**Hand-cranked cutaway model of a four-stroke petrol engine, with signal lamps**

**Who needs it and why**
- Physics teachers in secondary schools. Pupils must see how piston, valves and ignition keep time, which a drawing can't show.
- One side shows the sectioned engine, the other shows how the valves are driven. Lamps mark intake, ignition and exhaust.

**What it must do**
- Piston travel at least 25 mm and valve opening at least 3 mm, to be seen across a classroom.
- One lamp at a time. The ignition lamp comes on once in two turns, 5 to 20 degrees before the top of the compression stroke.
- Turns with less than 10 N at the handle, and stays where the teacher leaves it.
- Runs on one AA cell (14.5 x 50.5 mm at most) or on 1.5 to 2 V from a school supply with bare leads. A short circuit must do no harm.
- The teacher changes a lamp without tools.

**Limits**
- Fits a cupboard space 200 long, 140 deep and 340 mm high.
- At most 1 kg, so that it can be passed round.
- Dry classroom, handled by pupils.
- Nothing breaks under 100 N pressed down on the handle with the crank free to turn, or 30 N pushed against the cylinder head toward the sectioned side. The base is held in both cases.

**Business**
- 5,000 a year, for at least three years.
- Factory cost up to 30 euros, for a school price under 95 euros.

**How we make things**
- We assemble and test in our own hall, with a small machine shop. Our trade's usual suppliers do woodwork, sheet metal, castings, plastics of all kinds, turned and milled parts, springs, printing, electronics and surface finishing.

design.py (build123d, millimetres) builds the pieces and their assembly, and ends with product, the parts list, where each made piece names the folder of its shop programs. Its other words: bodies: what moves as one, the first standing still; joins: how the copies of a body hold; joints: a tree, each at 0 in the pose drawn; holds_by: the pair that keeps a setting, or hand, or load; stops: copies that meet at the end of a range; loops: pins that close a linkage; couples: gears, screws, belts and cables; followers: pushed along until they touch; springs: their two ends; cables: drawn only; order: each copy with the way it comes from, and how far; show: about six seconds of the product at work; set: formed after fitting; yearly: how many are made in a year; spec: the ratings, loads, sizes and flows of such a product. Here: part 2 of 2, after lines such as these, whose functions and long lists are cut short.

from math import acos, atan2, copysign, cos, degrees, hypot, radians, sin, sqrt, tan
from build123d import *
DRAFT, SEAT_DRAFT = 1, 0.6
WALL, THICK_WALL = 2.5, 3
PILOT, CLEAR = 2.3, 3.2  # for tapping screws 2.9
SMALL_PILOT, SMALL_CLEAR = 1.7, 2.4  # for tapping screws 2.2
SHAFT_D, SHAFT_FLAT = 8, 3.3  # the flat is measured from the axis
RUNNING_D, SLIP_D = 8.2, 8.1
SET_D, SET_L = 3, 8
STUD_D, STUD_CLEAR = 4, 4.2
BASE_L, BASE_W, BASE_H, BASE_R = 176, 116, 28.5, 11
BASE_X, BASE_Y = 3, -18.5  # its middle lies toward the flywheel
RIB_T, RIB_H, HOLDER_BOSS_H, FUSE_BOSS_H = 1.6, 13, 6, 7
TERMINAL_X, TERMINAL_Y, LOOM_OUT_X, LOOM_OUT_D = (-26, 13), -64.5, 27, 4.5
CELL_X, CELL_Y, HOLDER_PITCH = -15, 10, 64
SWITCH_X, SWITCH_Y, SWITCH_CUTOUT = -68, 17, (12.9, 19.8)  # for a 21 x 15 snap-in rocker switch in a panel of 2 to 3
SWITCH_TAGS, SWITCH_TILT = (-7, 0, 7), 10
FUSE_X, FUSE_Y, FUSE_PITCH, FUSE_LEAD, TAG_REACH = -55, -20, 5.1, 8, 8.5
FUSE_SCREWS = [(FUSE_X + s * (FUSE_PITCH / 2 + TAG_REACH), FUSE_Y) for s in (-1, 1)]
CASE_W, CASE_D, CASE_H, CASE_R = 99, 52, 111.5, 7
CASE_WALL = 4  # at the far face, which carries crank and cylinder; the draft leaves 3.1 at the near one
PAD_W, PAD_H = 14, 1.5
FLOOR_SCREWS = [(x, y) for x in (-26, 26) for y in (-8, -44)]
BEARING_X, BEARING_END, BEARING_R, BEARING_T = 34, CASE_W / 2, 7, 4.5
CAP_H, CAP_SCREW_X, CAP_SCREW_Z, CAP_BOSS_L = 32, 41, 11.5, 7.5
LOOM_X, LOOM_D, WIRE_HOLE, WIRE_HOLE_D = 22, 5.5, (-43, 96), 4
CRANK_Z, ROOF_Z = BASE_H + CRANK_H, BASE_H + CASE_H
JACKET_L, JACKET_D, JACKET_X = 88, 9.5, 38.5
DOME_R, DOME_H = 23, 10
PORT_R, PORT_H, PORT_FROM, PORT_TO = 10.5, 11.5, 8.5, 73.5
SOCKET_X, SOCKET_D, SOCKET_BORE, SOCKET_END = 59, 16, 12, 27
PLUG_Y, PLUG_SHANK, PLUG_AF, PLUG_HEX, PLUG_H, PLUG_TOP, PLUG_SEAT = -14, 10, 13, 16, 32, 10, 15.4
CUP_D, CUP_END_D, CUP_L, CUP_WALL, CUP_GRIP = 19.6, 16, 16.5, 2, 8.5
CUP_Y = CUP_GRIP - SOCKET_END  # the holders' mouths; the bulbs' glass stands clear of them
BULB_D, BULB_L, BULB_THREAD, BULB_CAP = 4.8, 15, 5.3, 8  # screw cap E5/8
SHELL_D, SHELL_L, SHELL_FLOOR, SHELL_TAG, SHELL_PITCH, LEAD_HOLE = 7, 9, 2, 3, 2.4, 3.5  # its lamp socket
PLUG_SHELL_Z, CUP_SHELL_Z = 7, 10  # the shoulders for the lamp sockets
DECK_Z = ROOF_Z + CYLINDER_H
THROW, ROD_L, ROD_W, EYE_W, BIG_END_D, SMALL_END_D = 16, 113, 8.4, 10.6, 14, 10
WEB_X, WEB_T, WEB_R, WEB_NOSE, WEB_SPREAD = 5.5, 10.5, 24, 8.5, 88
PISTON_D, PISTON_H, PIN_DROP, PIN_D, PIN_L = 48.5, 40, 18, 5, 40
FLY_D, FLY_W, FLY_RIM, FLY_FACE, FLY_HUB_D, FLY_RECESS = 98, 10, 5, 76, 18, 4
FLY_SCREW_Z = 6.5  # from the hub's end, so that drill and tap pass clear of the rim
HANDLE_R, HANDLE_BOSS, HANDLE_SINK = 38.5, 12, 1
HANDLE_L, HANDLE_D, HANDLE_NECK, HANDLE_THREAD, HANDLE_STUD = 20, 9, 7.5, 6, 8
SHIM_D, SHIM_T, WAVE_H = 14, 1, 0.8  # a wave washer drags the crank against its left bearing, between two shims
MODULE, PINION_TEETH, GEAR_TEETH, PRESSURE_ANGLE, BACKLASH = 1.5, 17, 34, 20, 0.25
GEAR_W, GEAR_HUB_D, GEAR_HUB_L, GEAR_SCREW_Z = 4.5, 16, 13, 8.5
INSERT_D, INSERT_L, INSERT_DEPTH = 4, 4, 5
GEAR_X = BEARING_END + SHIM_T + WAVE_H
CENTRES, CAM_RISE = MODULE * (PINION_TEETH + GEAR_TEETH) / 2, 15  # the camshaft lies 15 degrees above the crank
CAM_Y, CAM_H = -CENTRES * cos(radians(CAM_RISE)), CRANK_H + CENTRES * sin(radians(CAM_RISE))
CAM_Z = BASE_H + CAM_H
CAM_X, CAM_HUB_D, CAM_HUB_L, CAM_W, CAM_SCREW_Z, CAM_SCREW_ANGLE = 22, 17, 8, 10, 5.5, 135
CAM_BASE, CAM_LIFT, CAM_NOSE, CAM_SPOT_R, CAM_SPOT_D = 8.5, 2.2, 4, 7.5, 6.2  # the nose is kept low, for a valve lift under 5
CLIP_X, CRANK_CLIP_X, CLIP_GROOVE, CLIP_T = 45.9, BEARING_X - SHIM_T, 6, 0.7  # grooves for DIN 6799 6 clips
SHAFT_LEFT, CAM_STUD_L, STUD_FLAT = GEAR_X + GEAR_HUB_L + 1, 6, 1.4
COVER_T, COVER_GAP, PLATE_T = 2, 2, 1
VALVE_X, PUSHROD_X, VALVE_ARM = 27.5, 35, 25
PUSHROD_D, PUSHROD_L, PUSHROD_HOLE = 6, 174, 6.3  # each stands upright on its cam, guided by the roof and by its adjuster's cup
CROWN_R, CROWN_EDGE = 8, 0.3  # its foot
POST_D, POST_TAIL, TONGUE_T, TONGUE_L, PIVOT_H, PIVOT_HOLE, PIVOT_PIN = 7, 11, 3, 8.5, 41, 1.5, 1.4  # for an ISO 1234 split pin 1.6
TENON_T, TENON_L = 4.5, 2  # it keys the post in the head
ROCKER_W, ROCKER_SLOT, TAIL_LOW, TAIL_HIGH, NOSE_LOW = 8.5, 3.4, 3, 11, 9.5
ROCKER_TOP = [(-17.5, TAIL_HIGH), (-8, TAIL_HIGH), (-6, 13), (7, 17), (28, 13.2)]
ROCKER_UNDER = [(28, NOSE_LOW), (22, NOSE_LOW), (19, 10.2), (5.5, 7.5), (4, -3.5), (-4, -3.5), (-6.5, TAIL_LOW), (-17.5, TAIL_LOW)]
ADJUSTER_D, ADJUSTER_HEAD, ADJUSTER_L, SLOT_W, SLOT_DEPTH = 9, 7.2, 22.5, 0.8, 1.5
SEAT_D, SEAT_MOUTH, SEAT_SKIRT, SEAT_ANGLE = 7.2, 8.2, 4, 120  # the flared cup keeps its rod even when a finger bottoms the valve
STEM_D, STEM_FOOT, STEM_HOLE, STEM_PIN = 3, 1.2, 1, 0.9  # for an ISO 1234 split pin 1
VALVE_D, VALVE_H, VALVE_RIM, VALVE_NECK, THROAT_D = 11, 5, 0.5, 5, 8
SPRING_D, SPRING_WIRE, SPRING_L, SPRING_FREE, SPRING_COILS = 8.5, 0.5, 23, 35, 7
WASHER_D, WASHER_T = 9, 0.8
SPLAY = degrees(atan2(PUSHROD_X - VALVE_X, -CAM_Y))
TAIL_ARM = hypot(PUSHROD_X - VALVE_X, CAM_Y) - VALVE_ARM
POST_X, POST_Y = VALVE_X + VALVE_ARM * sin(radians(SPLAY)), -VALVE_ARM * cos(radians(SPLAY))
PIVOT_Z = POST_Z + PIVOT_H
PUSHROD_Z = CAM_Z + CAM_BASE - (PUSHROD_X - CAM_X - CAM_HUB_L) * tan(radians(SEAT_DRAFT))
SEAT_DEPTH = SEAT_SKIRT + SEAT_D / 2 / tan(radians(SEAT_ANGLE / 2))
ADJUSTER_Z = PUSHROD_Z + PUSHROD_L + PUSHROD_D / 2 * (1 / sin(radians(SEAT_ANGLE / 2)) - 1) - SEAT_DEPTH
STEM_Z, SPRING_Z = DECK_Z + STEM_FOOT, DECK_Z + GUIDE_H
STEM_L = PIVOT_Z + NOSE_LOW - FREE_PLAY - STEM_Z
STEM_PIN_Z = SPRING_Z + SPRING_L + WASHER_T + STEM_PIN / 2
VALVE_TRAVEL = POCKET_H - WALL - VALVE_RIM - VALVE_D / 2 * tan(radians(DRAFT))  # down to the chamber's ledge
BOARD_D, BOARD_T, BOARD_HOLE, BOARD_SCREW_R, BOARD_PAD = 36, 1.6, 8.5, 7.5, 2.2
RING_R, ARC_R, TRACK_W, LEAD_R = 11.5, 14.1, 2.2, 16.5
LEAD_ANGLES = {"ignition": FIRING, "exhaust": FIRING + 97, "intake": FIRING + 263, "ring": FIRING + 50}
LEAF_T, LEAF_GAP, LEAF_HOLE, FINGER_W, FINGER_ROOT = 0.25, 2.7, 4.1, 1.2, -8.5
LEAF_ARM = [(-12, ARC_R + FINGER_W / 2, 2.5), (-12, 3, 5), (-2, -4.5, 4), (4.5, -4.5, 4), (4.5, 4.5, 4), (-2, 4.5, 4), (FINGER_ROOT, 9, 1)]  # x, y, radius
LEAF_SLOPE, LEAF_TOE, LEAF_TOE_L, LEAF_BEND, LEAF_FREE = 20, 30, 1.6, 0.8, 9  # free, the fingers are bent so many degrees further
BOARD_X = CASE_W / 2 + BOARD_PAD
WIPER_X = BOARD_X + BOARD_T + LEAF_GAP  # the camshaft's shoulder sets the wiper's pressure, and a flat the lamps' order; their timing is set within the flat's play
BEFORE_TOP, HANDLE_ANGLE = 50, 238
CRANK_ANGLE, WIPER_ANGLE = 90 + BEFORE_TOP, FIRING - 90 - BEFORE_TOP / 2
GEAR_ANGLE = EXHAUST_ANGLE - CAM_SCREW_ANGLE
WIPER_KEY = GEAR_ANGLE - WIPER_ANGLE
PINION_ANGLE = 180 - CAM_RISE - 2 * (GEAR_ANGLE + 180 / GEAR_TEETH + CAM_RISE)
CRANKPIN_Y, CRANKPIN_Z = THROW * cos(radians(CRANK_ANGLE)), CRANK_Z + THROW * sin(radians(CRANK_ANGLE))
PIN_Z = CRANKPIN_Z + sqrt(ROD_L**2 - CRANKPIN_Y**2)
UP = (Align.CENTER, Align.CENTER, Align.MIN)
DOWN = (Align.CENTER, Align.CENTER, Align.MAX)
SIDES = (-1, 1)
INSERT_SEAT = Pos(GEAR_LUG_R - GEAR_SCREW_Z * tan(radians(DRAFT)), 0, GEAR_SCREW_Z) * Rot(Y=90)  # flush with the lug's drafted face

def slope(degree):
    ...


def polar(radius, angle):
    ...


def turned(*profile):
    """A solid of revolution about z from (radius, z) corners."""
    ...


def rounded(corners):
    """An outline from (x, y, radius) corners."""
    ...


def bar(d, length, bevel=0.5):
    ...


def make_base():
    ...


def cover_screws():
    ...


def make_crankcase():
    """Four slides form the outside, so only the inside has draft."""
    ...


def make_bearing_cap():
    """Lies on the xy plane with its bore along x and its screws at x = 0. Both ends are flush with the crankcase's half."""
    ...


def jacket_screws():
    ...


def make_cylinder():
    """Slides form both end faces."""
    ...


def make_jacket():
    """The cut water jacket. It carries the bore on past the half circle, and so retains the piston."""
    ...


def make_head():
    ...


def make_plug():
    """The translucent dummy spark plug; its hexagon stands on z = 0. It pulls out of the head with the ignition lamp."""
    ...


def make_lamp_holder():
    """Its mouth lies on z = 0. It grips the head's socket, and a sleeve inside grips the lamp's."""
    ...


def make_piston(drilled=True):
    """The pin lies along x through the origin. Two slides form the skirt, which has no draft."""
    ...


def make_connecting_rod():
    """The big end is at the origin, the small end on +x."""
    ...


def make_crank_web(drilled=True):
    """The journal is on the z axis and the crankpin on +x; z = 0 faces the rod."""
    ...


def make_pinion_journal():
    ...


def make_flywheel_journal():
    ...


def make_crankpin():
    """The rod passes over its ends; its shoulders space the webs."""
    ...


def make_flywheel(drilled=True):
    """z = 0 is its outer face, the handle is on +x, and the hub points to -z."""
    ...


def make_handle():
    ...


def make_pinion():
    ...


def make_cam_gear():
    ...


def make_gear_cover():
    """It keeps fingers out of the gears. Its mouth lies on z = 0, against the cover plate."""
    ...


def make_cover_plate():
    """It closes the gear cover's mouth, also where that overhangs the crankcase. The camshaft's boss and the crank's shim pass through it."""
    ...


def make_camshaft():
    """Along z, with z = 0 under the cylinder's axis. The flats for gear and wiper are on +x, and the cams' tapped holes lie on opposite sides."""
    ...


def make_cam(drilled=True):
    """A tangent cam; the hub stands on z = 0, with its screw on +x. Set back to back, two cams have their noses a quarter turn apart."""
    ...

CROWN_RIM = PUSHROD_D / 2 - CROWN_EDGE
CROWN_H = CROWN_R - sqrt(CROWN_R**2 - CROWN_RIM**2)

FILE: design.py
def make_pushrod():
    """A crowned foot on z = 0, and a ball at the top."""
    r = PUSHROD_D / 2
    with BuildPart() as rod:
        with BuildSketch(Plane.XZ):
            with BuildLine():
                RadiusArc((0, 0), (CROWN_RIM, CROWN_H), -CROWN_R)
                Polyline((CROWN_RIM, CROWN_H), (r, CROWN_H + CROWN_EDGE), (r, PUSHROD_L - r))
                RadiusArc((r, PUSHROD_L - r), (0, PUSHROD_L), -r)
                Line((0, PUSHROD_L), (0, 0))
            make_face()
        revolve(axis=Axis.Z)
    return rod.part


POST_L = PIVOT_H + 3.5

def post_profile():
    r, t = POST_D / 2, STUD_D / 2
    return [(t - 0.5, -POST_TAIL), (t, 0.5 - POST_TAIL), (t, -TENON_L), (r, -TENON_L), (r, POST_L - 1), (r - 1, POST_L)]


def make_rocker_post():
    """It stands on z = 0, with a tenon below that aims the rocker; the pivot's hole runs along y through a milled tongue."""
    with BuildPart() as post:
        add(turned((0, -POST_TAIL), *post_profile(), (0, POST_L)))
        with Locations(*[(0, s * (TONGUE_T + POST_D) / 2, POST_L) for s in SIDES]):
            Box(2 * POST_D, POST_D, TONGUE_L, align=DOWN, mode=Mode.SUBTRACT)
        with Locations(*[(0, s * (TENON_T + POST_D) / 2) for s in SIDES]):
            Box(2 * POST_D, POST_D, TENON_L, align=DOWN, mode=Mode.SUBTRACT)
        with Locations((0, 0, PIVOT_H)):
            Cylinder(PIVOT_HOLE / 2, POST_D, rotation=(90, 0, 0), mode=Mode.SUBTRACT)
    return post.part


def rocker_side(corners):
    with BuildSketch() as side:
        Polygon(*reversed(corners), align=None)
        fillet(side.vertices().filter_by(lambda v: ROCKER_TOP[0][0] < v.X < ROCKER_TOP[-1][0]), 2)
    return side.sketch


def rocker_channel():
    with BuildPart() as channel:
        with BuildSketch(Plane.XY.offset(-5)):
            with Locations((7.5, 0)):
                Rectangle(30, ROCKER_SLOT + 0.1)
        extrude(amount=20, taper=SEAT_DRAFT)
        with BuildSketch(Plane.XZ):
            Polygon((-8, -5), (23, -5), (23, 11.8), (7.3, 14.4), (-4.3, 10.8), (-8, 4), align=None)
        extrude(amount=ROCKER_W, both=True, mode=Mode.INTERSECT)
    return channel.part


def make_rocker(drilled=True):
    """It pivots about y; the nose is on +x."""
    (tail, _), (nose, _) = ROCKER_TOP[0], ROCKER_TOP[-1]
    with BuildPart() as rocker:
        with BuildSketch(Plane.XY.offset(-5)):
            with Locations(((tail + nose) / 2, 0)):
                RectangleRounded(nose - tail, ROCKER_W + 0.2, 1.5)
        extrude(amount=25, taper=SEAT_DRAFT)
        with BuildSketch(Plane.XZ):
            add(rocker_side(ROCKER_TOP + ROCKER_UNDER))
        extrude(amount=ROCKER_W, both=True, mode=Mode.INTERSECT)
        add(rocker_channel(), mode=Mode.SUBTRACT)
        if drilled:
            Cylinder(PIVOT_HOLE / 2, 2 * ROCKER_W, rotation=(90, 0, 0), mode=Mode.SUBTRACT)
            with Locations((-TAIL_ARM, 0)):
                Hole(STUD_D / 2)
    return rocker.part


def adjuster_profile(shank):
    r = ADJUSTER_D / 2
    return [(0, SEAT_DEPTH), (SEAT_D / 2, SEAT_SKIRT), (SEAT_MOUTH / 2, 0), (r - 0.1, 0), (r, 0.2), (r, ADJUSTER_HEAD - 1), (r - 1, ADJUSTER_HEAD), (shank / 2, ADJUSTER_HEAD), (shank / 2, ADJUSTER_L - 0.4), (shank / 2 - 0.4, ADJUSTER_L), (0, ADJUSTER_L)]


def make_adjuster():
    """The cup that takes the pushrod opens at z = 0; the far end is slotted for a screwdriver."""
    with BuildPart() as screw:
        add(turned(*adjuster_profile(STUD_D)))
        with Locations((0, 0, ADJUSTER_L)):
            Box(2 * STUD_D, SLOT_W, SLOT_DEPTH, align=DOWN, mode=Mode.SUBTRACT)
    return screw.part


def stem_profile():
    r = STEM_D / 2
    return [(0, 0), (r + 0.6, 0), (r + 0.6, 1.6), (r, 2.2), (r, STEM_L - 0.3), (r - 0.3, STEM_L), (0, STEM_L)]


def make_valve_stem():
    """The valve head is moulded over the collar at z = 0."""
    with BuildPart() as stem:
        add(turned(*stem_profile()))
        with Locations((0, 0, STEM_PIN_Z - STEM_Z)):
            Cylinder(STEM_HOLE / 2, 2 * STEM_D, rotation=(0, 90, 0), mode=Mode.SUBTRACT)
    return stem.part


def make_valve_head():
    """Its 45 degree face starts at z = 0."""
    r = VALVE_D / 2
    with BuildPart() as head:
        add(turned((0, -VALVE_RIM), (r, -VALVE_RIM), (r, 0), (VALVE_NECK / 2 + 0.9, r - VALVE_NECK / 2 - 0.9), (VALVE_NECK / 2, VALVE_H), (0, VALVE_H)))
        add(Pos(Z=STEM_FOOT) * make_valve_stem(), mode=Mode.SUBTRACT)
    return head.part


def tube(outer, bore, length):
    return turned((bore / 2, 0), (outer / 2, 0), (outer / 2, length), (bore / 2, length))


def make_valve_spring():
    return tube(SPRING_D, SPRING_D - 2 * SPRING_WIRE, SPRING_L)


def make_contact_board():
    with BuildPart() as board:
        add(tube(BOARD_D, BOARD_HOLE, BOARD_T))
        with PolarLocations(BOARD_SCREW_R, 2, 90):
            Hole(SMALL_CLEAR / 2)
    return board.part


def finger_path():
    """Corners of the middle line of a finger, whose round heel touches the board at x = 0."""
    mid, half_turn = LEAF_BEND + LEAF_T / 2, radians(LEAF_SLOPE + LEAF_TOE) / 2
    centre = Vector(0, LEAF_BEND + LEAF_T - LEAF_GAP)
    heel = centre + polar(mid / cos(half_turn), (LEAF_TOE - LEAF_SLOPE) / 2 - 90)
    knee = Vector(heel.X - (LEAF_T / 2 - heel.Y) / slope(LEAF_SLOPE), LEAF_T / 2)
    return Vector(FINGER_ROOT, LEAF_T / 2), knee, heel, heel + polar(LEAF_TOE_L, LEAF_TOE)


def make_wiper():
    """Two sprung fingers trail along the board's ring and its arcs, on +y, and bridge them."""
    with BuildPart() as wiper:
        with BuildSketch():
            add(rounded([*LEAF_ARM, (FINGER_ROOT, ARC_R + FINGER_W / 2, 0)]))
            Circle(LEAF_HOLE / 2, mode=Mode.SUBTRACT)
            with PolarLocations(STUD_FLAT + 0.05, 1, WIPER_KEY):  # the hole's flat
                Rectangle(1, LEAF_HOLE, align=(Align.MIN, Align.CENTER))
        extrude(amount=LEAF_T)
        for radius in (RING_R, ARC_R):
            with BuildSketch(Plane.XZ.offset(-radius)):
                with BuildLine():
                    FilletPolyline(*finger_path(), radius=LEAF_BEND + LEAF_T / 2)
                trace(line_width=LEAF_T)
            extrude(amount=FINGER_W / 2, both=True)
    return wiper.part


# Bought parts

def make_screw(d, length, head_d, head_h, point):
    """A pan head screw with a cross recess."""
    r, tip = d / 2, 0.3 if point > 1 else d / 2 - point
    with BuildPart() as screw:
        add(turned((0, -length), (tip, -length), (r, point - length), (r, 0), (head_d / 2, 0), (head_d / 2, head_h), (0, head_h)))
        fillet(screw.edges().group_by(Axis.Z)[-1], head_h / 2)
        with BuildSketch(Plane.XY.offset(head_h)):
            Rectangle(d, d / 4)
            Rectangle(d / 4, d)
        extrude(amount=-head_h / 2, mode=Mode.SUBTRACT)
    return screw.part


def make_piston_pin():
    return bar(PIN_D, PIN_L)


def make_insert():
    with BuildPart() as insert:
        Cylinder(INSERT_D / 2, INSERT_L, align=DOWN)
        Hole(SET_D / 2)
    return insert.part


def make_nut():
    height, flats = 3.2, 7
    with BuildPart() as nut:
        with BuildSketch():
            RegularPolygon(flats / 2, 6, major_radius=False)
        extrude(amount=height)
        add(turned((STUD_D / 2, 0), (flats / 2, 0), (flats / 2 + 1, 0.7), (flats / 2 + 1, height - 0.7), (flats / 2, height), (STUD_D / 2, height)), mode=Mode.INTERSECT)
    return nut.part


def make_clip():
    with BuildPart() as clip:
        with BuildSketch():
            Circle(6)
            Circle(CLIP_GROOVE / 2, mode=Mode.SUBTRACT)
            Polygon((0, -2.2), (7, -4.5), (7, 4.5), (0, 2.2), align=None, mode=Mode.SUBTRACT)
        extrude(amount=CLIP_T)
    return clip.part


def make_split_pin(d, grip, length, spread):
    """Along x with its eye at -x; the legs are spread beyond the grip."""
    eye = -grip / 2 - d * 1.1
    with BuildPart() as pin:
        with Locations((eye, 0, 0)):
            Torus(d * 0.8, d * 0.27, rotation=(90, 0, 0))
        with Locations((eye + d * 0.65, 0, 0)):
            Cylinder(d / 2, grip / 2 - eye, rotation=(0, 90, 0), align=UP)
        for angle in (0, spread):
            with Locations(Pos(grip / 2 + d * 0.3, 0, -copysign(d / 5, 2 * angle - spread)) * Rot(Y=90 + angle)):
                Cylinder(d / 4, length - grip, align=UP)
    return pin.part


def make_bulb():
    """Its centre contact stands on z = 0."""
    r, t = BULB_D / 2, BULB_THREAD / 2
    with BuildPart() as bulb:
        add(turned((0, 0), (1, 0), (t, 1.2), (t, BULB_CAP), (r, BULB_CAP), (r, BULB_L), (0, BULB_L)))
        fillet(bulb.edges().group_by(Axis.Z)[-1], r - 0.3)
    return bulb.part

def make_lamp_socket():
    """It stands on z = 0, with two solder tags under it."""
    with BuildPart() as socket:
        Cylinder(SHELL_D / 2, SHELL_L, align=UP)
        with Locations((0, 0, SHELL_L)):
            Hole(BULB_THREAD / 2, SHELL_L - SHELL_FLOOR)
        with GridLocations(SHELL_PITCH, 0, 2, 1):
            Box(0.3, 1.2, SHELL_TAG, align=DOWN)
    return socket.part


def make_terminal():
    """The stud of a binding post; its collar stands on z = 0."""
    with BuildPart() as stud:
        with BuildSketch():
            RegularPolygon(3.5, 6)
        extrude(amount=3)
        add(Pos(Z=-9) * bar(STUD_D, 20))
    return stud.part


def make_terminal_knob():
    with BuildPart() as knob:
        add(turned((2, 0), (4, 0), (4.2, 3), (5, 3.5), (4.8, 10.5), (3.2, 10.5), (3, 8.5), (2, 8.5)))
        with BuildSketch(Plane.XY.offset(3)):
            with PolarLocations(5.3, 10):
                Circle(0.9)
        extrude(amount=8, mode=Mode.SUBTRACT)
    return knob.part


def make_tag(hole):
    with BuildPart() as tag:
        with BuildSketch():
            Circle(hole / 2 + 1.3)
            with Locations((0, 5)):
                SlotOverall(9, 3, rotation=90)
            Circle(hole / 2, mode=Mode.SUBTRACT)
        extrude(amount=0.5)
    return tag.part


def make_cell():  # AA
    return turned((0, 0), (6.75, 0), (7.15, 0.5), (7.15, 48.6), (6.75, 49.1), (2.55, 49.1), (2.55, 50.3), (0, 50.3))


def make_cell_holder():  # for one AA cell, 14.5 x 50.5 at most
    with BuildPart() as holder:
        with BuildSketch():
            SlotCenterToCenter(HOLDER_PITCH, 7)
        extrude(amount=1.5)
        Box(56, 17, 13, align=UP)
        with Locations((0, 0, 8.65)):
            Cylinder(7.3, 53.5, rotation=(0, 90, 0), mode=Mode.SUBTRACT)
            Box(53.5, 13.4, 13, align=UP, mode=Mode.SUBTRACT)
        with Locations(*[(s * 26, 0, 8.65) for s in SIDES]):  # sprung contacts
            Cylinder(2.5, 1.7, rotation=(0, 90, 0))
        with Locations(*[(s * 29.5, 5.5, 9) for s in SIDES]):  # solder tags
            Box(3, 2, 0.5)
        with PolarLocations(HOLDER_PITCH / 2, 2):
            Hole(SMALL_CLEAR / 2)
    return holder.part


def make_fuse():
    """A resettable disc fuse; its leads run along +y."""
    with BuildPart() as fuse:
        Cylinder(4, 3)
        with GridLocations(FUSE_PITCH, 0, 2, 1):
            Cylinder(0.25, FUSE_LEAD, rotation=(-90, 0, 0), align=UP)
    return fuse.part

def make_switch():
    with BuildPart() as switch:
        Box(15, 21, 2, align=UP)
        Box(12.7, 19, 11, align=DOWN)
        with Locations(*[(0, y, -11) for y in SWITCH_TAGS]):
            Box(4.8, 0.8, 6.1, align=DOWN)
        with BuildSketch(Plane.YZ):  # snap wings
            Polygon((-9.5, -9), (9.5, -9), (10.4, -WALL - 0.1), (-10.4, -WALL - 0.1), align=None)
        extrude(amount=5, both=True)
        Cylinder(8.6, 10.2, rotation=(0, 90, 0), mode=Mode.SUBTRACT)
    return switch.part


def make_switch_rocker():
    with BuildPart() as rocker:
        with BuildSketch(Plane.YZ):
            Circle(8.5)
            Polygon((-10, 4.8), (0, 3.2), (10, 4.8), (10, 10), (-10, 10), align=None, mode=Mode.SUBTRACT)
        extrude(amount=5, both=True)
    return rocker.part


# Places

def on_shaft(x, centre, angle, way=1):
    """A piece's z along the shaft (toward +x or -x), and its x at that angle."""
    return Location(Plane((x, *centre), x_dir=(0, *polar(1, angle)), z_dir=(way, 0, 0)))


def facing(at, direction):
    return Location(Plane(at, z_dir=direction))


def floor_z(y):
    """The crankcase's floor rises with its draft; a screw's head bears on its high side."""
    return BASE_H + PAD_H + CASE_WALL + (y + 1.5) * slope(DRAFT)


def on_rocker(side, along=0, height=0):
    """In the rocker's plane, from its pivot."""
    return Pos(side * POST_X, POST_Y, PIVOT_Z) * Rot(Z=90 + side * SPLAY) * Pos(along, 0, height)


CRANK, CAMSHAFT = (0, CRANK_Z), (CAM_Y, CAM_Z)
SET_SCREW = Rot(Y=90) * Pos(Z=SHAFT_FLAT + SET_L)
CEILING_Z = BASE_H - WALL
HOLDER_Z, FUSE_Z = CEILING_Z - HOLDER_BOSS_H, CEILING_Z - FUSE_BOSS_H

if __name__ == "__main__":
    cams = [on_shaft(s * CAM_X, CAMSHAFT, GEAR_ANGLE + 90 + s * 90, s) for s in SIDES]
    gear, pinion = on_shaft(-GEAR_X, CAMSHAFT, GEAR_ANGLE, -1), on_shaft(-GEAR_X, CRANK, PINION_ANGLE, -1)
    flywheel = on_shaft(FLY_FACE, CRANK, HANDLE_ANGLE)
    board = on_shaft(BOARD_X, CAMSHAFT, 0)
    cups = [Pos(s * SOCKET_X, CUP_Y, DECK_Z + PORT_H) * Rot(X=90) for s in SIDES]
    plug = Pos(0, PLUG_Y, DECK_Z + DOME_H)
    holder = Pos(CELL_X, CELL_Y, HOLDER_Z) * Rot(X=180)
    terminals = [Pos(x, TERMINAL_Y, BASE_H) for x in TERMINAL_X]
    switch = Pos(SWITCH_X, SWITCH_Y, BASE_H)
    lamps = [*[place * Pos(Z=CUP_SHELL_Z) * Rot(X=180) for place in cups], plug * Pos(Z=PLUG_SHELL_Z) * Rot(X=180)]
    fuse_tags = [Pos(x, y, FUSE_Z) * Rot(180, 0, s * 90) for s, (x, y) in zip(SIDES, FUSE_SCREWS)]
    rod_angle = degrees(atan2(PIN_Z - CRANKPIN_Z, -CRANKPIN_Y))

    cap, jacket, web, cam, pushrod = make_bearing_cap(), make_jacket(), make_crank_web(), make_cam(), make_pushrod()
    post, rocker, adjuster, cup = make_rocker_post(), make_rocker(), make_adjuster(), make_lamp_holder()
    stem, valve_head, spring, washer = make_valve_stem(), make_valve_head(), make_valve_spring(), tube(WASHER_D, CLEAR, WASHER_T)
    screw_9, screw_13 = (make_screw(2.9, length, 5.5, 2.4, 2.3) for length in (9.5, 13))
    set_screw, small_screw = make_screw(SET_D, SET_L, 5.6, 2.4, 0.35), make_screw(2.2, 6.5, 4.2, 1.8, 1.8)
    nut, clip, shim, post_washer = make_nut(), make_clip(), tube(SHIM_D, SLIP_D, SHIM_T), tube(WASHER_D, 4.3, 0.5)
    bulb, socket, terminal, knob, insert = make_bulb(), make_lamp_socket(), make_terminal(), make_terminal_knob(), make_insert()
    tag, fuse_tag = make_tag(STUD_CLEAR), make_tag(SMALL_CLEAR)
    pivot_pin, stem_pin = make_split_pin(PIVOT_PIN, ROCKER_W + 0.5, 20, 65), make_split_pin(STEM_PIN, WASHER_D, 16, -20)

    assembly = Compound(children=[
        Pos(BASE_X, BASE_Y) * make_base(),  # Base-1
        Pos(Z=BASE_H) * make_crankcase(),  # Crankcase-1
        *[Pos(x, y, floor_z(y)) * screw_13 for x, y in FLOOR_SCREWS],  # Floor screw
        *[Location(Plane((s * CAP_SCREW_X, 0, CRANK_Z), (s, 0, 0), (0, 1, 0))) * cap for s in SIDES],  # Bearing cap
        *[facing((s * CAP_SCREW_X, THICK_WALL, CRANK_Z + t * CAP_SCREW_Z), (0, 1, 0)) * screw_9 for s in SIDES for t in SIDES],  # Cap screw
        Pos(Z=ROOF_Z) * make_cylinder(),  # Cylinder-1
        *[Pos(Z=ROOF_Z + JACKET_L / 2) * Rot(Y=90 - s * 90) * jacket for s in SIDES],  # Jacket
        *[facing((x, JACKET_D, ROOF_Z + z), (0, 1, 0)) * screw_13 for x, z in jacket_screws()[:2]],  # Cylinder screw
        *[facing((x, JACKET_D, ROOF_Z + z), (0, 1, 0)) * screw_9 for x, z in jacket_screws()[2:]],  # Jacket screw
        Pos(Z=DECK_Z) * make_head(),  # Head-1
        *[on_shaft(s * WEB_X, CRANK, CRANK_ANGLE, s) * web for s in SIDES],  # Crank web
        on_shaft(-WEB_X - WEB_T, (CRANKPIN_Y, CRANKPIN_Z), 0) * make_crankpin(),  # Crankpin-1
        on_shaft(-WEB_X, CRANK, PINION_ANGLE, -1) * make_pinion_journal(),  # Pinion journal-1
        on_shaft(WEB_X, CRANK, HANDLE_ANGLE - 180) * make_flywheel_journal(),  # Flywheel journal-1
        on_shaft(0, (CRANKPIN_Y, CRANKPIN_Z), rod_angle) * make_connecting_rod(),  # Connecting rod-1
        Pos(Z=PIN_Z) * make_piston(),  # Piston-1
        on_shaft(-PIN_L / 2, (0, PIN_Z), 0) * make_piston_pin(),  # Piston pin-1
        flywheel * make_flywheel(),  # Flywheel-1
        flywheel * Pos(HANDLE_R, 0, -HANDLE_SINK) * make_handle(),  # Handle-1
        on_shaft(-CRANK_CLIP_X, CRANK, 0) * clip,  # Crank clip-1
        *[on_shaft(-x, CRANK, 0, -1) * shim for x in (CRANK_CLIP_X, BEARING_END)],  # Shim
        on_shaft(-GEAR_X, CRANK, 0) * tube(SHIM_D, 8.3, WAVE_H),  # Wave washer-1
        pinion * make_pinion(),  # Pinion-1
        gear * make_cam_gear(),  # Cam gear-1
        on_shaft(0, CAMSHAFT, GEAR_ANGLE) * make_camshaft(),  # Camshaft-1
        on_shaft(-CLIP_X, CAMSHAFT, 0) * clip,  # Camshaft clip-1
        *[place * cam for place in cams],  # Cam
        *[place * Pos(CAM_SPOT_R, 0, CAM_SCREW_Z) * Rot(Y=90) * set_screw for place in cams],  # Cam screw
        *[place * INSERT_SEAT * insert for place in (gear, pinion)],  # Gear insert
        *[place * Pos(Z=GEAR_SCREW_Z) * SET_SCREW * set_screw for place in (gear, pinion)],  # Set screw
        on_shaft(GEAR_X + FLY_SCREW_Z, CRANK, HANDLE_ANGLE - 180) * SET_SCREW * set_screw,  # Set screw-3
        on_shaft(-CASE_W / 2, CAMSHAFT, -CAM_RISE, -1) * make_cover_plate(),  # Cover plate-1
        on_shaft(-CASE_W / 2 - PLATE_T, CAMSHAFT, -CAM_RISE, -1) * make_gear_cover(),  # Gear cover-1
        *[facing((-CASE_W / 2 - PLATE_T - WALL, y, BASE_H + z), (-1, 0, 0)) * screw_9 for y, z in cover_screws()],  # Cover screw
        *[Pos(s * PUSHROD_X, CAM_Y, PUSHROD_Z) * pushrod for s in SIDES],  # Pushrod
        *[on_rocker(s, 0, -PIVOT_H) * post for s in SIDES],  # Rocker post
        *[on_rocker(s, 0, DECK_Z - THICK_WALL - PIVOT_Z) * Rot(X=180) * post_washer for s in SIDES],  # Post washer
        *[on_rocker(s, 0, DECK_Z - THICK_WALL - 0.5 - PIVOT_Z) * Rot(X=180) * nut for s in SIDES],  # Post nut
        *[on_rocker(s) * rocker for s in SIDES],  # Rocker
        *[on_rocker(s) * Rot(Z=-90) * pivot_pin for s in SIDES],  # Rocker pin
        *[on_rocker(s, -TAIL_ARM, ADJUSTER_Z - PIVOT_Z) * adjuster for s in SIDES],  # Adjuster
        *[on_rocker(s, -TAIL_ARM, TAIL_HIGH) * nut for s in SIDES],  # Lock nut
        *[Pos(s * VALVE_X, 0, STEM_Z) * stem for s in SIDES],  # Valve stem
        *[Pos(s * VALVE_X, 0, DECK_Z) * valve_head for s in SIDES],  # Valve head
        *[Pos(s * VALVE_X, 0, SPRING_Z) * spring for s in SIDES],  # Valve spring
        *[Pos(s * VALVE_X, 0, SPRING_Z + SPRING_L) * washer for s in SIDES],  # Spring washer
        *[Pos(s * VALVE_X, 0, STEM_PIN_Z) * stem_pin for s in SIDES],  # Valve pin
        plug * make_plug(),  # Spark plug-1
        *[place * cup for place in cups],  # Lamp holder
        *[place * socket for place in lamps],  # Lamp socket
        *[place * Pos(Z=SHELL_FLOOR) * bulb for place in lamps],  # Bulb
        board * make_contact_board(),  # Contact board-1
        *[board * Pos(0, s * BOARD_SCREW_R, BOARD_T) * small_screw for s in SIDES],  # Board screw
        on_shaft(WIPER_X, CAMSHAFT, WIPER_ANGLE) * make_wiper(),  # Wiper-1
        on_shaft(WIPER_X + LEAF_T, CAMSHAFT, 0) * tube(WASHER_D, 4.3, WASHER_T),  # Wiper washer-1
        on_shaft(WIPER_X + LEAF_T + WASHER_T, CAMSHAFT, 0) * nut,  # Wiper nut-1
        *[place * terminal for place in terminals],  # Binding post
        terminals[0] * Pos(Z=3) * knob,  # Red knob-1
        terminals[1] * Pos(Z=3) * knob,  # Black knob-1
        *[place * Pos(Z=-WALL - 0.5) * tag for place in terminals],  # Solder tag
        *[place * Pos(Z=-WALL - 3.7) * nut for place in terminals],  # Terminal nut
        holder * make_cell_holder(),  # Cell holder-1
        *[holder * Pos(s * HOLDER_PITCH / 2, 0, 1.5) * small_screw for s in SIDES],  # Holder screw
        holder * Pos(25.15, 0, 8.65) * Rot(Y=-90) * make_cell(),  # Cell-1
        *[place * fuse_tag for place in fuse_tags],  # Fuse tag
        *[place * Pos(Z=0.5) * small_screw for place in fuse_tags],  # Tag screw
        Pos(FUSE_X, FUSE_Y - FUSE_LEAD + 1.5, FUSE_Z - 0.75) * make_fuse(),  # Fuse-1
        switch * make_switch(),  # Switch-1
        switch * make_switch_rocker(),  # Switch rocker-1
    ])


# The loom. The switch takes plus from the cell or from the red post, never both; it passes the fuse, and the yellow wire leads it to all three lamps.
# Each lamp returns through its arc, the wiper and the ring to the black post and the cell.

def wire(finish, *points, d=1.1):
    points = [Vector(p) for p in points]
    ways = [((b - p).normalized() if b != p else Vector()) + ((p - a).normalized() if a != p else Vector()) for a, p, b in zip(points[:1] + points, points, points[1:] + points[-1:])]
    return {"d": d, "finish": finish + " plastic", "through": [["frame", tuple(p), tuple(w.normalized())] for p, w in zip(points, ways)]}


def to_board(lead, *over):
    """Out through the wall, and from behind into a pad at the board's rim."""
    y, z = polar(LEAD_R, LEAD_ANGLES[lead])
    hole = [(x, WIRE_HOLE[0], BASE_H + WIRE_HOLE[1]) for x in (45, 50.5)]
    return [*hole, *over, *[(x, CAM_Y + y, CAM_Z + z) for x in (BOARD_X - BOARD_PAD / 2, BOARD_X + BOARD_T)]]


def cup_lead(side, lead):
    return [(side * SOCKET_X + lead * x, CUP_Y - y, DECK_Z + PORT_H) for x, y in ((SHELL_PITCH / 2, CUP_SHELL_Z + SHELL_TAG), (0.8, CUP_L + 2.5))]


def plug_lead(lead):
    return [(lead * x, PLUG_Y, DECK_Z + DOME_H + z) for x, z in ((SHELL_PITCH / 2, PLUG_SHELL_Z + SHELL_TAG), (0.8, PLUG_H + 0.5))]


SPLICE = (0, -35, 248)
LONG_SLEEVE = [SPLICE, (0, -36, 212), (7, -37, 180), (LOOM_X - 1, CAM_Y, ROOF_Z + 5), (LOOM_X, CAM_Y, ROOF_Z - 3)]
SHORT_SLEEVE = [(LOOM_OUT_X, TERMINAL_Y, CEILING_Z - 1), (LOOM_OUT_X + 0.5, TERMINAL_Y, BASE_H + 2), (33.5, -60, 51)]
UNDER_ROOF = [(26, -40, 130), (35, -43, 127)]
RED_TAG, BLACK_TAG = [(x, TERMINAL_Y + 8.5, CEILING_Z - 0.5) for x in TERMINAL_X]
CELL_PLUS, CELL_MINUS = [(CELL_X + s * 31, CELL_Y - 5.5, HOLDER_Z - 9) for s in SIDES]
FUSE_IN, FUSE_OUT = [(FUSE_X + s * 6, FUSE_Y, FUSE_Z - 0.5) for s in SIDES]
SWITCH_POST, SWITCH_OUT, SWITCH_CELL = [(SWITCH_X, SWITCH_Y + y, BASE_H - 17) for y in SWITCH_TAGS]

LOOM = [
    wire("red", *LONG_SLEEVE, d=5),
    wire("#e8305a", *SHORT_SLEEVE, d=4),
    wire("red", CELL_PLUS, (-53, 8, 11), (-58, 22, 10), SWITCH_CELL),
    wire("black", CELL_MINUS, (19, -8, 11.5), (16, -45, 11.5), BLACK_TAG),
    wire("red", RED_TAG, (-34, -46, 11.5), (-45, -30, 11.5), (-56, -6, 11.5), SWITCH_POST),
    wire("red", SWITCH_OUT, (-74, 13, 10), (-72, -8, 11.5), (-63, -15, 15), FUSE_IN),
    wire("yellow", FUSE_OUT, (-42, -27, 14), (-5, -36, 11.5), (19, -46, 11.5), (27, -59, 17), *SHORT_SLEEVE, (25, -57, 67), (15, -50, 98), (18, -46, 116), (22, -39, 127), *LONG_SLEEVE[::-1]),
    wire("#19a08c", *cup_lead(-1, -1), (-42, -44, 253), (-20, -38, 253), (-3, -35, 252), SPLICE),
    wire("#19a08c", *cup_lead(1, 1), (50, -41, 251), (35, -31.5, 251), (12, -33, 253), (2, -35, 252), SPLICE),
    wire("#19a08c", *plug_lead(1), (-2, -18, 284), (-5, -24, 273), (-3, -31, 258), SPLICE),
    wire("#19a08c", *cup_lead(-1, 1), (-42, -43, 250), (-20, -37, 251), (-3, -35, 251), *LONG_SLEEVE, *UNDER_ROOF, *to_board("exhaust", (52.5, -47, 122), (50.6, -49, 116))),
    wire("blue", *cup_lead(1, -1), (50, -40, 249), (35, -31, 249), (12, -34, 251.5), (2, -35, 251), *LONG_SLEEVE, *UNDER_ROOF, *to_board("intake", (52.5, -30, 122), (50.6, -19, 112), (50.6, -20, 95))),
    wire("#c81e50", *plug_lead(-1), (-4, -18, 283), (-6.5, -24, 272), (-5, -31, 257), *LONG_SLEEVE, *UNDER_ROOF, *to_board("ignition", (53.5, -33, 126), (52, -23, 122), (50.6, -23.5, 116))),
    wire("#8c1e50", BLACK_TAG, (17, -58, 19), (24, -63, 20), *SHORT_SLEEVE, (36, -56, 54.5), (43, -47, 61), (43, -47, 112), (42.5, -44, 122), *to_board("ring", (52.5, -40, 123), (50.6, -38.5, 120))),
]

BLUE, STEEL = "#6ec0ee plastic", "free-cutting steel 11SMnPb30"
MADE = {
    "Base": ("ABS", "#2b2b33 plastic"), "Crankcase": ("ABS", BLUE), "Cylinder": ("ABS", BLUE), "Jacket": ("ABS", BLUE), "Head": ("ABS", BLUE),
    "Bearing cap": ("ABS", "chrome"), "Crank web": ("ABS", "chrome"), "Connecting rod": ("ABS", "chrome"), "Piston": ("ABS", "white plastic"),
    "Pinion": ("ABS", "chrome"), "Cam gear": ("ABS", "chrome"), "Cam": ("acetal (POM)", "#e0282d plastic"), "Rocker": ("ABS", "#e6dcd2 plastic"),
    "Valve head": ("ABS", "white plastic"), "Spark plug": ("TPE", "#dcd7e1 plastic"), "Lamp holder": ("TPE", "black plastic"), "Flywheel": ("zinc", "chrome"),
    **{name: (STEEL, "nickel") for name in ("Crankpin", "Pinion journal", "Flywheel journal", "Camshaft", "Pushrod", "Rocker post", "Handle")},
    "Adjuster": ("cold-heading steel C10C", "nickel"), "Valve stem": ("cold-heading steel C10C", "nickel"), "Valve spring": ("stainless steel 304", "stainless steel"),
    "Wiper": ("phosphor bronze", "bronze"), "Contact board": ("FR4", "#8a6a28 plastic"),
    "Gear cover": ("polycarbonate (PC)", "clear"), "Cover plate": ("stainless steel 304", "stainless steel"),
}
pieces = {name: {"folder": name.lower().replace(" ", "_"), "material": material, "finish": finish} for name, (material, finish) in MADE.items()}
pieces["Wiper"]["flexible"] = True
thread = lambda male, d, start, end, x=0: {"male": male, "d": d, "pitch": {4: 0.7, 6: 1, BULB_THREAD: 1}[d], "from": [x, 0, start], "to": [x, 0, end]}
pieces["Handle"]["threads"] = [thread(True, HANDLE_THREAD, -HANDLE_STUD, -2)]
pieces["Flywheel"]["threads"] = [thread(False, HANDLE_THREAD, HANDLE_SINK - FLY_W, -HANDLE_SINK, HANDLE_R)]

pieces["Adjuster"]["threads"] = [thread(True, STUD_D, ADJUSTER_HEAD + 1, ADJUSTER_L)]
pieces["Rocker"]["threads"] = [thread(False, STUD_D, TAIL_LOW, TAIL_HIGH, -TAIL_ARM)]
pieces["Rocker post"]["threads"] = [thread(True, STUD_D, -POST_TAIL, -TENON_L - 2)]
KNOB_THREAD = [thread(False, STUD_D, 0, 8.5)]
SWITCH = {"bought": "rocker switch on-off-on, 21 x 15 snap-in, three tags, 6 A", "material": "PA6", "finish": "black plastic", "grams": 2}
LIT = [(-BEFORE_TOP, -13, False), (-13, 13, True), (13, 185, False), (185, 535, True), (535, 720 - BEFORE_TOP, False)]  # crank degrees from the firing dead centre


def both(*names):
    return [f"{name}-{k}" for name in names for k in (1, 2)]


def put(copies, way, travel):
    return {"put": copies, "from": list(way), "travel": travel}


TOP, BELOW, LEFT, RIGHT, NEAR, FAR = (0, 0, 1), (0, 0, -1), (-1, 0, 0), (1, 0, 0), (0, -1, 0), (0, 1, 0)
TRAINS = [(1, -1, "exhaust"), (2, 1, "intake")]
pivot_axis = lambda side: (*polar(1, side * SPLAY), 0)
radial = lambda angle: (0, *polar(1, angle))

product = {
    "name": "Four-stroke engine teaching model",
    "yearly": 5000,
    "pieces": {
        **pieces,
        "Floor screw": {"bought": "TAPPING 2.9x13"},
        "Cap screw": {"bought": "TAPPING 2.9x9.5"},
        "Cylinder screw": {"bought": "TAPPING 2.9x13"},
        "Jacket screw": {"bought": "TAPPING 2.9x9.5"},
        "Cover screw": {"bought": "TAPPING 2.9x9.5"},
        **{name: {"bought": "TAPPING 2.2x6.5"} for name in ("Board screw", "Holder screw", "Tag screw")},
        "Piston pin": {"bought": "ISO2338 5x40"},
        "Gear insert": {"bought": "INSERT M3x4"},  # heat-set; its hole is stopped off for the plating
        "Set screw": {"bought": "ISO7045 M3x8"},  # with a nylon locking patch
        "Cam screw": {"bought": "ISO7045 M3x8"},  # with a nylon locking patch
        **{name: {"bought": "ISO4032 M4"} for name in ("Post nut", "Lock nut", "Wiper nut", "Terminal nut")},
        "Wiper washer": {"bought": "ISO7089 M4"},
        "Post washer": {"bought": "DIN137 M4"},
        **{name: {"bought": "DIN6799 6"} for name in ("Camshaft clip", "Crank clip")},
        "Shim": {"bought": "shim washer DIN 988 8x14x1", "material": "steel", "finish": "zinc steel"},
        "Wave washer": {"bought": "wave spring washer 8.3 x 14 x 0.25, one wave, free height 1.4, 15 N at 0.8", "material": "spring steel", "finish": "blackened steel", "grams": 0.2},
        "Spring washer": {"bought": "washer ISO 7093 M3", "material": "steel", "finish": "zinc steel"},
        "Rocker pin": {"bought": "split pin ISO 1234 1.6x20", "material": "steel", "finish": "zinc steel", "set": True},
        "Valve pin": {"bought": "split pin ISO 1234 1x16", "material": "steel", "finish": "zinc steel", "set": True},
        "Bulb": {"bought": "screw bulb E5 1.5 V 0.3 W", "material": "glass", "finish": "clear", "grams": 0.5, "threads": [thread(True, BULB_THREAD, 1.2, BULB_CAP)]},
        "Lamp socket": {"bought": "lamp socket E5 with two solder tags", "material": "PA6", "finish": "white plastic", "grams": 0.6, "threads": [thread(False, BULB_THREAD, SHELL_FLOOR, SHELL_L)]},
        "Binding post": {"bought": "binding post terminal M4", "material": "brass", "finish": "nickel", "threads": [thread(True, STUD_D, 0, -9), thread(True, STUD_D, 3, 11)]},
        "Red knob": {"bought": "binding post knob M4, red", "material": "ABS", "finish": "#e0282d plastic", "threads": KNOB_THREAD},  # both knobs come with their posts, and unscrew to take a wire
        "Black knob": {"bought": "binding post knob M4, black", "material": "ABS", "finish": "black plastic", "threads": KNOB_THREAD},
        "Solder tag": {"bought": "solder tag terminal M4", "material": "brass", "finish": "tin"},
        "Fuse tag": {"bought": "solder tag terminal M2.2", "material": "brass", "finish": "tin"},
        "Cell holder": {"bought": "battery holder 1 x AA with contacts and solder tags", "material": "PP", "finish": "black plastic", "grams": 5},
        "Cell": {"bought": "CELL AA"},
        "Fuse": {"bought": "resettable PTC fuse, radial leads, 0.5 A hold, 60 V", "material": "copper", "finish": "#d8b030 plastic", "grams": 0.3},
        "Switch": SWITCH,
        "Switch rocker": SWITCH,
    },
    "bodies": {
        "frame": ["Base-1"],
        "crank": [*both("Crank web"), "Crankpin-1", "Pinion journal-1", "Flywheel journal-1", "Flywheel-1", "Handle-1", "Crank clip-1", "Wave washer-1", "Pinion-1", "Gear insert-2", "Set screw-2", "Set screw-3"],
        "switch": ["Switch rocker-1"],
        "rod": ["Connecting rod-1"],
        "piston": ["Piston-1", "Piston pin-1"],
        "camshaft": ["Camshaft-1", "Cam gear-1", "Camshaft clip-1", *both("Cam", "Cam screw"), "Gear insert-1", "Set screw-1", "Wiper-1", "Wiper washer-1", "Wiper nut-1"],
        **{f"{name} pushrod": [f"Pushrod-{k}"] for k, _, name in TRAINS},
        **{f"{name} rocker": [f"Rocker-{k}", f"Adjuster-{k}", f"Lock nut-{k}"] for k, _, name in TRAINS},
        **{f"{name} valve": [f"Valve stem-{k}", f"Valve head-{k}", f"Spring washer-{k}", f"Valve pin-{k}"] for k, _, name in TRAINS},
    },
    "joins": [
        *[["Crankpin-1", web, "press"] for web in both("Crank web")],
        ["Pinion journal-1", "Crank web-1", "press"], ["Flywheel journal-1", "Crank web-2", "press"],
        ["Piston pin-1", "Piston-1", "press"],
        ["Gear insert-1", "Cam gear-1", "press"], ["Gear insert-2", "Pinion-1", "press"],
        *[[f"Valve head-{k}", f"Valve stem-{k}", "overmould"] for k in (1, 2)],
        *[[f"Lamp holder-{k}", "Head-1", "press"] for k in (1, 2)],
        *[[f"Lamp socket-{k}", f"Lamp holder-{k}", "press"] for k in (1, 2)],
        ["Spark plug-1", "Head-1", "press"], ["Lamp socket-3", "Spark plug-1", "press"],
        ["Cell-1", "Cell holder-1", "snap"], ["Switch-1", "Base-1", "snap"],
        *[["Fuse-1", tag, "solder"] for tag in both("Fuse tag")],
    ],
    "joints": [
        {"name": "crank", "type": "hinge", "on": "frame", "moves": "crank", "at": [0, *CRANK], "axis": LEFT, "holds_by": ["Wave washer-1", "Shim-2"]},
        {"name": "switch", "type": "hinge", "on": "frame", "moves": "switch", "at": [SWITCH_X, SWITCH_Y, BASE_H], "axis": RIGHT, "range": [-SWITCH_TILT, SWITCH_TILT], "holds_by": ["Switch rocker-1", "Switch-1"]},
        {"name": "big end", "type": "hinge", "on": "crank", "moves": "rod", "at": [0, CRANKPIN_Y, CRANKPIN_Z], "axis": RIGHT},
        {"name": "piston", "type": "slide", "on": "frame", "moves": "piston", "at": [0, 0, PIN_Z], "axis": TOP},
        {"name": "camshaft", "type": "hinge", "on": "frame", "moves": "camshaft", "at": [0, *CAMSHAFT], "axis": RIGHT},
        *[{"name": f"{name} pushrod", "type": "slide", "on": "frame", "moves": f"{name} pushrod", "at": [s * PUSHROD_X, CAM_Y, ROOF_Z], "axis": TOP, "range": [0, CAM_LIFT]} for _, s, name in TRAINS],  # it also sways 0.2 degrees with its cup
        *[{"name": f"{name} rocker", "type": "hinge", "on": "frame", "moves": f"{name} rocker", "at": [s * POST_X, POST_Y, PIVOT_Z], "axis": pivot_axis(s), "range": [-12.2, 0]} for _, s, name in TRAINS],
        *[{"name": f"{name} valve", "type": "slide", "on": "frame", "moves": f"{name} valve", "at": [s * VALVE_X, 0, SPRING_Z], "axis": BELOW, "range": [0, VALVE_TRAVEL]} for _, s, name in TRAINS],
    ],
    "loops": [{"between": ["rod", "piston"], "at": [0, 0, PIN_Z], "axis": RIGHT}],
    "couples": [{"follows": "camshaft", "drive": "crank", "ratio": PINION_TEETH / GEAR_TEETH, "between": ["Cam gear-1", "Pinion-1"]}],
    "followers": [
        *[{"joint": f"{name} pushrod", "between": [f"Pushrod-{k}", f"Cam-{k}"], "toward": -1} for k, _, name in TRAINS],
        *[{"joint": f"{name} rocker", "between": [f"Adjuster-{k}", f"Pushrod-{k}"], "toward": 1} for k, _, name in TRAINS],
        *[{"joint": f"{name} valve", "between": [f"Valve stem-{k}", f"Rocker-{k}"], "toward": -1} for k, _, name in TRAINS],
    ],
    "stops": [{"joint": f"{name} valve", "at": at, "between": [f"Valve head-{k}", seat]} for k, _, name in TRAINS for at, seat in ((0, "Head-1"), (VALVE_TRAVEL, "Cylinder-1"))],
    "springs": [{"copy": f"Valve spring-{k}", "from": ["frame", [s * VALVE_X, 0, SPRING_Z]], "to": [f"{name} valve", [s * VALVE_X, 0, SPRING_Z + SPRING_L]]} for k, s, name in TRAINS],
    "cables": LOOM,
    "order": [
        {"put": ["Base-1"]},
        put(both("Binding post"), TOP, 15), put(both("Solder tag"), BELOW, 12), put(both("Terminal nut"), BELOW, 12), put(["Red knob-1", "Black knob-1"], TOP, 12),
        put(["Switch-1", "Switch rocker-1"], TOP, 25),
        put(["Cell holder-1", *both("Fuse tag")], BELOW, 25), put(both("Holder screw", "Tag screw"), BELOW, 28), put(["Fuse-1"], BELOW, 25), put(["Cell-1"], BELOW, 25),
        put(["Crankcase-1"], TOP, 30), put([f"Floor screw-{k}" for k in range(1, 5)], TOP, 18),
        put(both("Cam"), NEAR, 35),
        put(["Camshaft-1"], LEFT, 125), put(["Camshaft clip-1"], NEAR, 25),
        put(["Cam screw-1"], radial(GEAR_ANGLE), 14), put(["Cam screw-2"], radial(GEAR_ANGLE + 180), 50),
        put(["Cylinder-1"], FAR, 45),
        {"group": "flywheel side", "steps": [{"put": ["Crank web-2"]}, put(["Flywheel journal-1"], RIGHT, 15)]},
        {"group": "crankshaft", "steps": [  # pressed to the shoulders, journals first, in a jig that lines them up and sets their flats to the crankpin
            {"put": ["Crank web-1"]}, put(["Pinion journal-1"], LEFT, 15), put(["Crankpin-1"], RIGHT, 15), put(["Connecting rod-1"], RIGHT, 25),
            put(["@flywheel side"], RIGHT, 15), put(["Piston-1"], TOP, 35), put(["Piston pin-1"], RIGHT, 52), put(["Crank clip-1"], NEAR, 20), put(["Shim-1"], LEFT, 35)]},  # the piston lies in a cradle while its pin is pressed in
        put(["@crankshaft"], FAR, 40),
        put(both("Bearing cap"), FAR, 15), put([f"Cap screw-{k}" for k in range(1, 5)], FAR, 15),
        put(both("Jacket"), FAR, 30), put(both("Cylinder screw", "Jacket screw"), FAR, 20),
        put(["Cover plate-1"], LEFT, 20),
        {"group": "cam gear", "steps": [{"put": ["Cam gear-1"]}, put(["Gear insert-1"], radial(GEAR_ANGLE), 8)]},
        put(["@cam gear"], LEFT, 20), put(["Set screw-1"], radial(GEAR_ANGLE), 10),
        put(["Shim-2"], LEFT, 20), put(["Wave washer-1"], LEFT, 20),
        {"group": "pinion", "steps": [{"put": ["Pinion-1"]}, put(["Gear insert-2"], radial(PINION_ANGLE), 8)]},
        put(["@pinion"], LEFT, 20), put(["Set screw-2"], radial(PINION_ANGLE), 10),  # meshed by the dots, and pushed home on the wave washer
        put(["Gear cover-1"], LEFT, 25), put(both("Cover screw"), LEFT, 18),
        *[{"group": f"{name} valve", "steps": [{"put": [f"Valve stem-{k}"]}, put([f"Valve head-{k}"], BELOW, 10)]} for k, _, name in TRAINS],  # moulded on
        {"group": "head", "steps": [
            {"put": ["Head-1"]}, put(["@exhaust valve"], BELOW, 60), put(["@intake valve"], BELOW, 60),
            put(both("Valve spring"), TOP, 32), put(both("Spring washer"), TOP, 10), put(["Valve pin-1"], LEFT, 18), put(["Valve pin-2"], LEFT, 18)]},
        put(["@head"], TOP, 20),
        put(both("Rocker post"), TOP, 16), put(both("Post washer"), BELOW, 10), put(both("Post nut"), BELOW, 10), put(both("Pushrod"), TOP, 35),
        *[step for k, s, name in TRAINS for step in (
            {"group": f"{name} rocker", "steps": [{"put": [f"Rocker-{k}"]}, put([f"Adjuster-{k}"], BELOW, 18), put([f"Lock nut-{k}"], TOP, 10)]},
            put([f"@{name} rocker"], TOP, 20), put([f"Rocker pin-{k}"], -Vector(pivot_axis(s)), 22))],
        *[step for k in (1, 2) for step in (
            {"group": f"lamp {k}", "steps": [{"put": [f"Lamp holder-{k}"]}, put([f"Lamp socket-{k}"], FAR, 28), put([f"Bulb-{k}"], FAR, 20)]}, put([f"@lamp {k}"], NEAR, 20))],
        {"group": "plug", "steps": [{"put": ["Spark plug-1"]}, put(["Lamp socket-3"], BELOW, 22), put(["Bulb-3"], BELOW, 15)]}, put(["@plug"], TOP, 15),  # with the piston down, its bulb is changed through the open chamber
        put(["Contact board-1"], RIGHT, 20), put(both("Board screw"), RIGHT, 12),  # its leads are soldered on first, and its tracks wiped with contact grease
        put(["Wiper-1"], RIGHT, 15), put(["Wiper washer-1"], RIGHT, 12), put(["Wiper nut-1"], RIGHT, 12),  # at the firing dead centre, the fingers are held on the middle of the ignition arc while the nut is tightened
        put(["Flywheel-1"], RIGHT, 30), put(["Set screw-3"], radial(HANDLE_ANGLE - 180), 10),
        put(["Handle-1"], RIGHT, 12),  # screwed in with thread locker
    ],
    "show": [
        {"move": {"switch": SWITCH_TILT}, "seconds": 0.5},
        *[{"move": {"crank": BEFORE_TOP + end}, "light": lit, "seconds": (end - start) / 120, "steady": True} for start, end, lit in LIT],
    ],
    "spec": {
        "size": [None, None, 300], "volts": 1.5, "watts": 0.3,
        "work": [{"drive": "crank", "by": "hand", "out": "piston", "travel": 2 * THROW}],
        "loads": [{"on": "Handle-1", "newtons": 100, "way": BELOW}, {"on": "Head-1", "newtons": 30, "way": FAR}],  # a hand, with the base held
    },
}
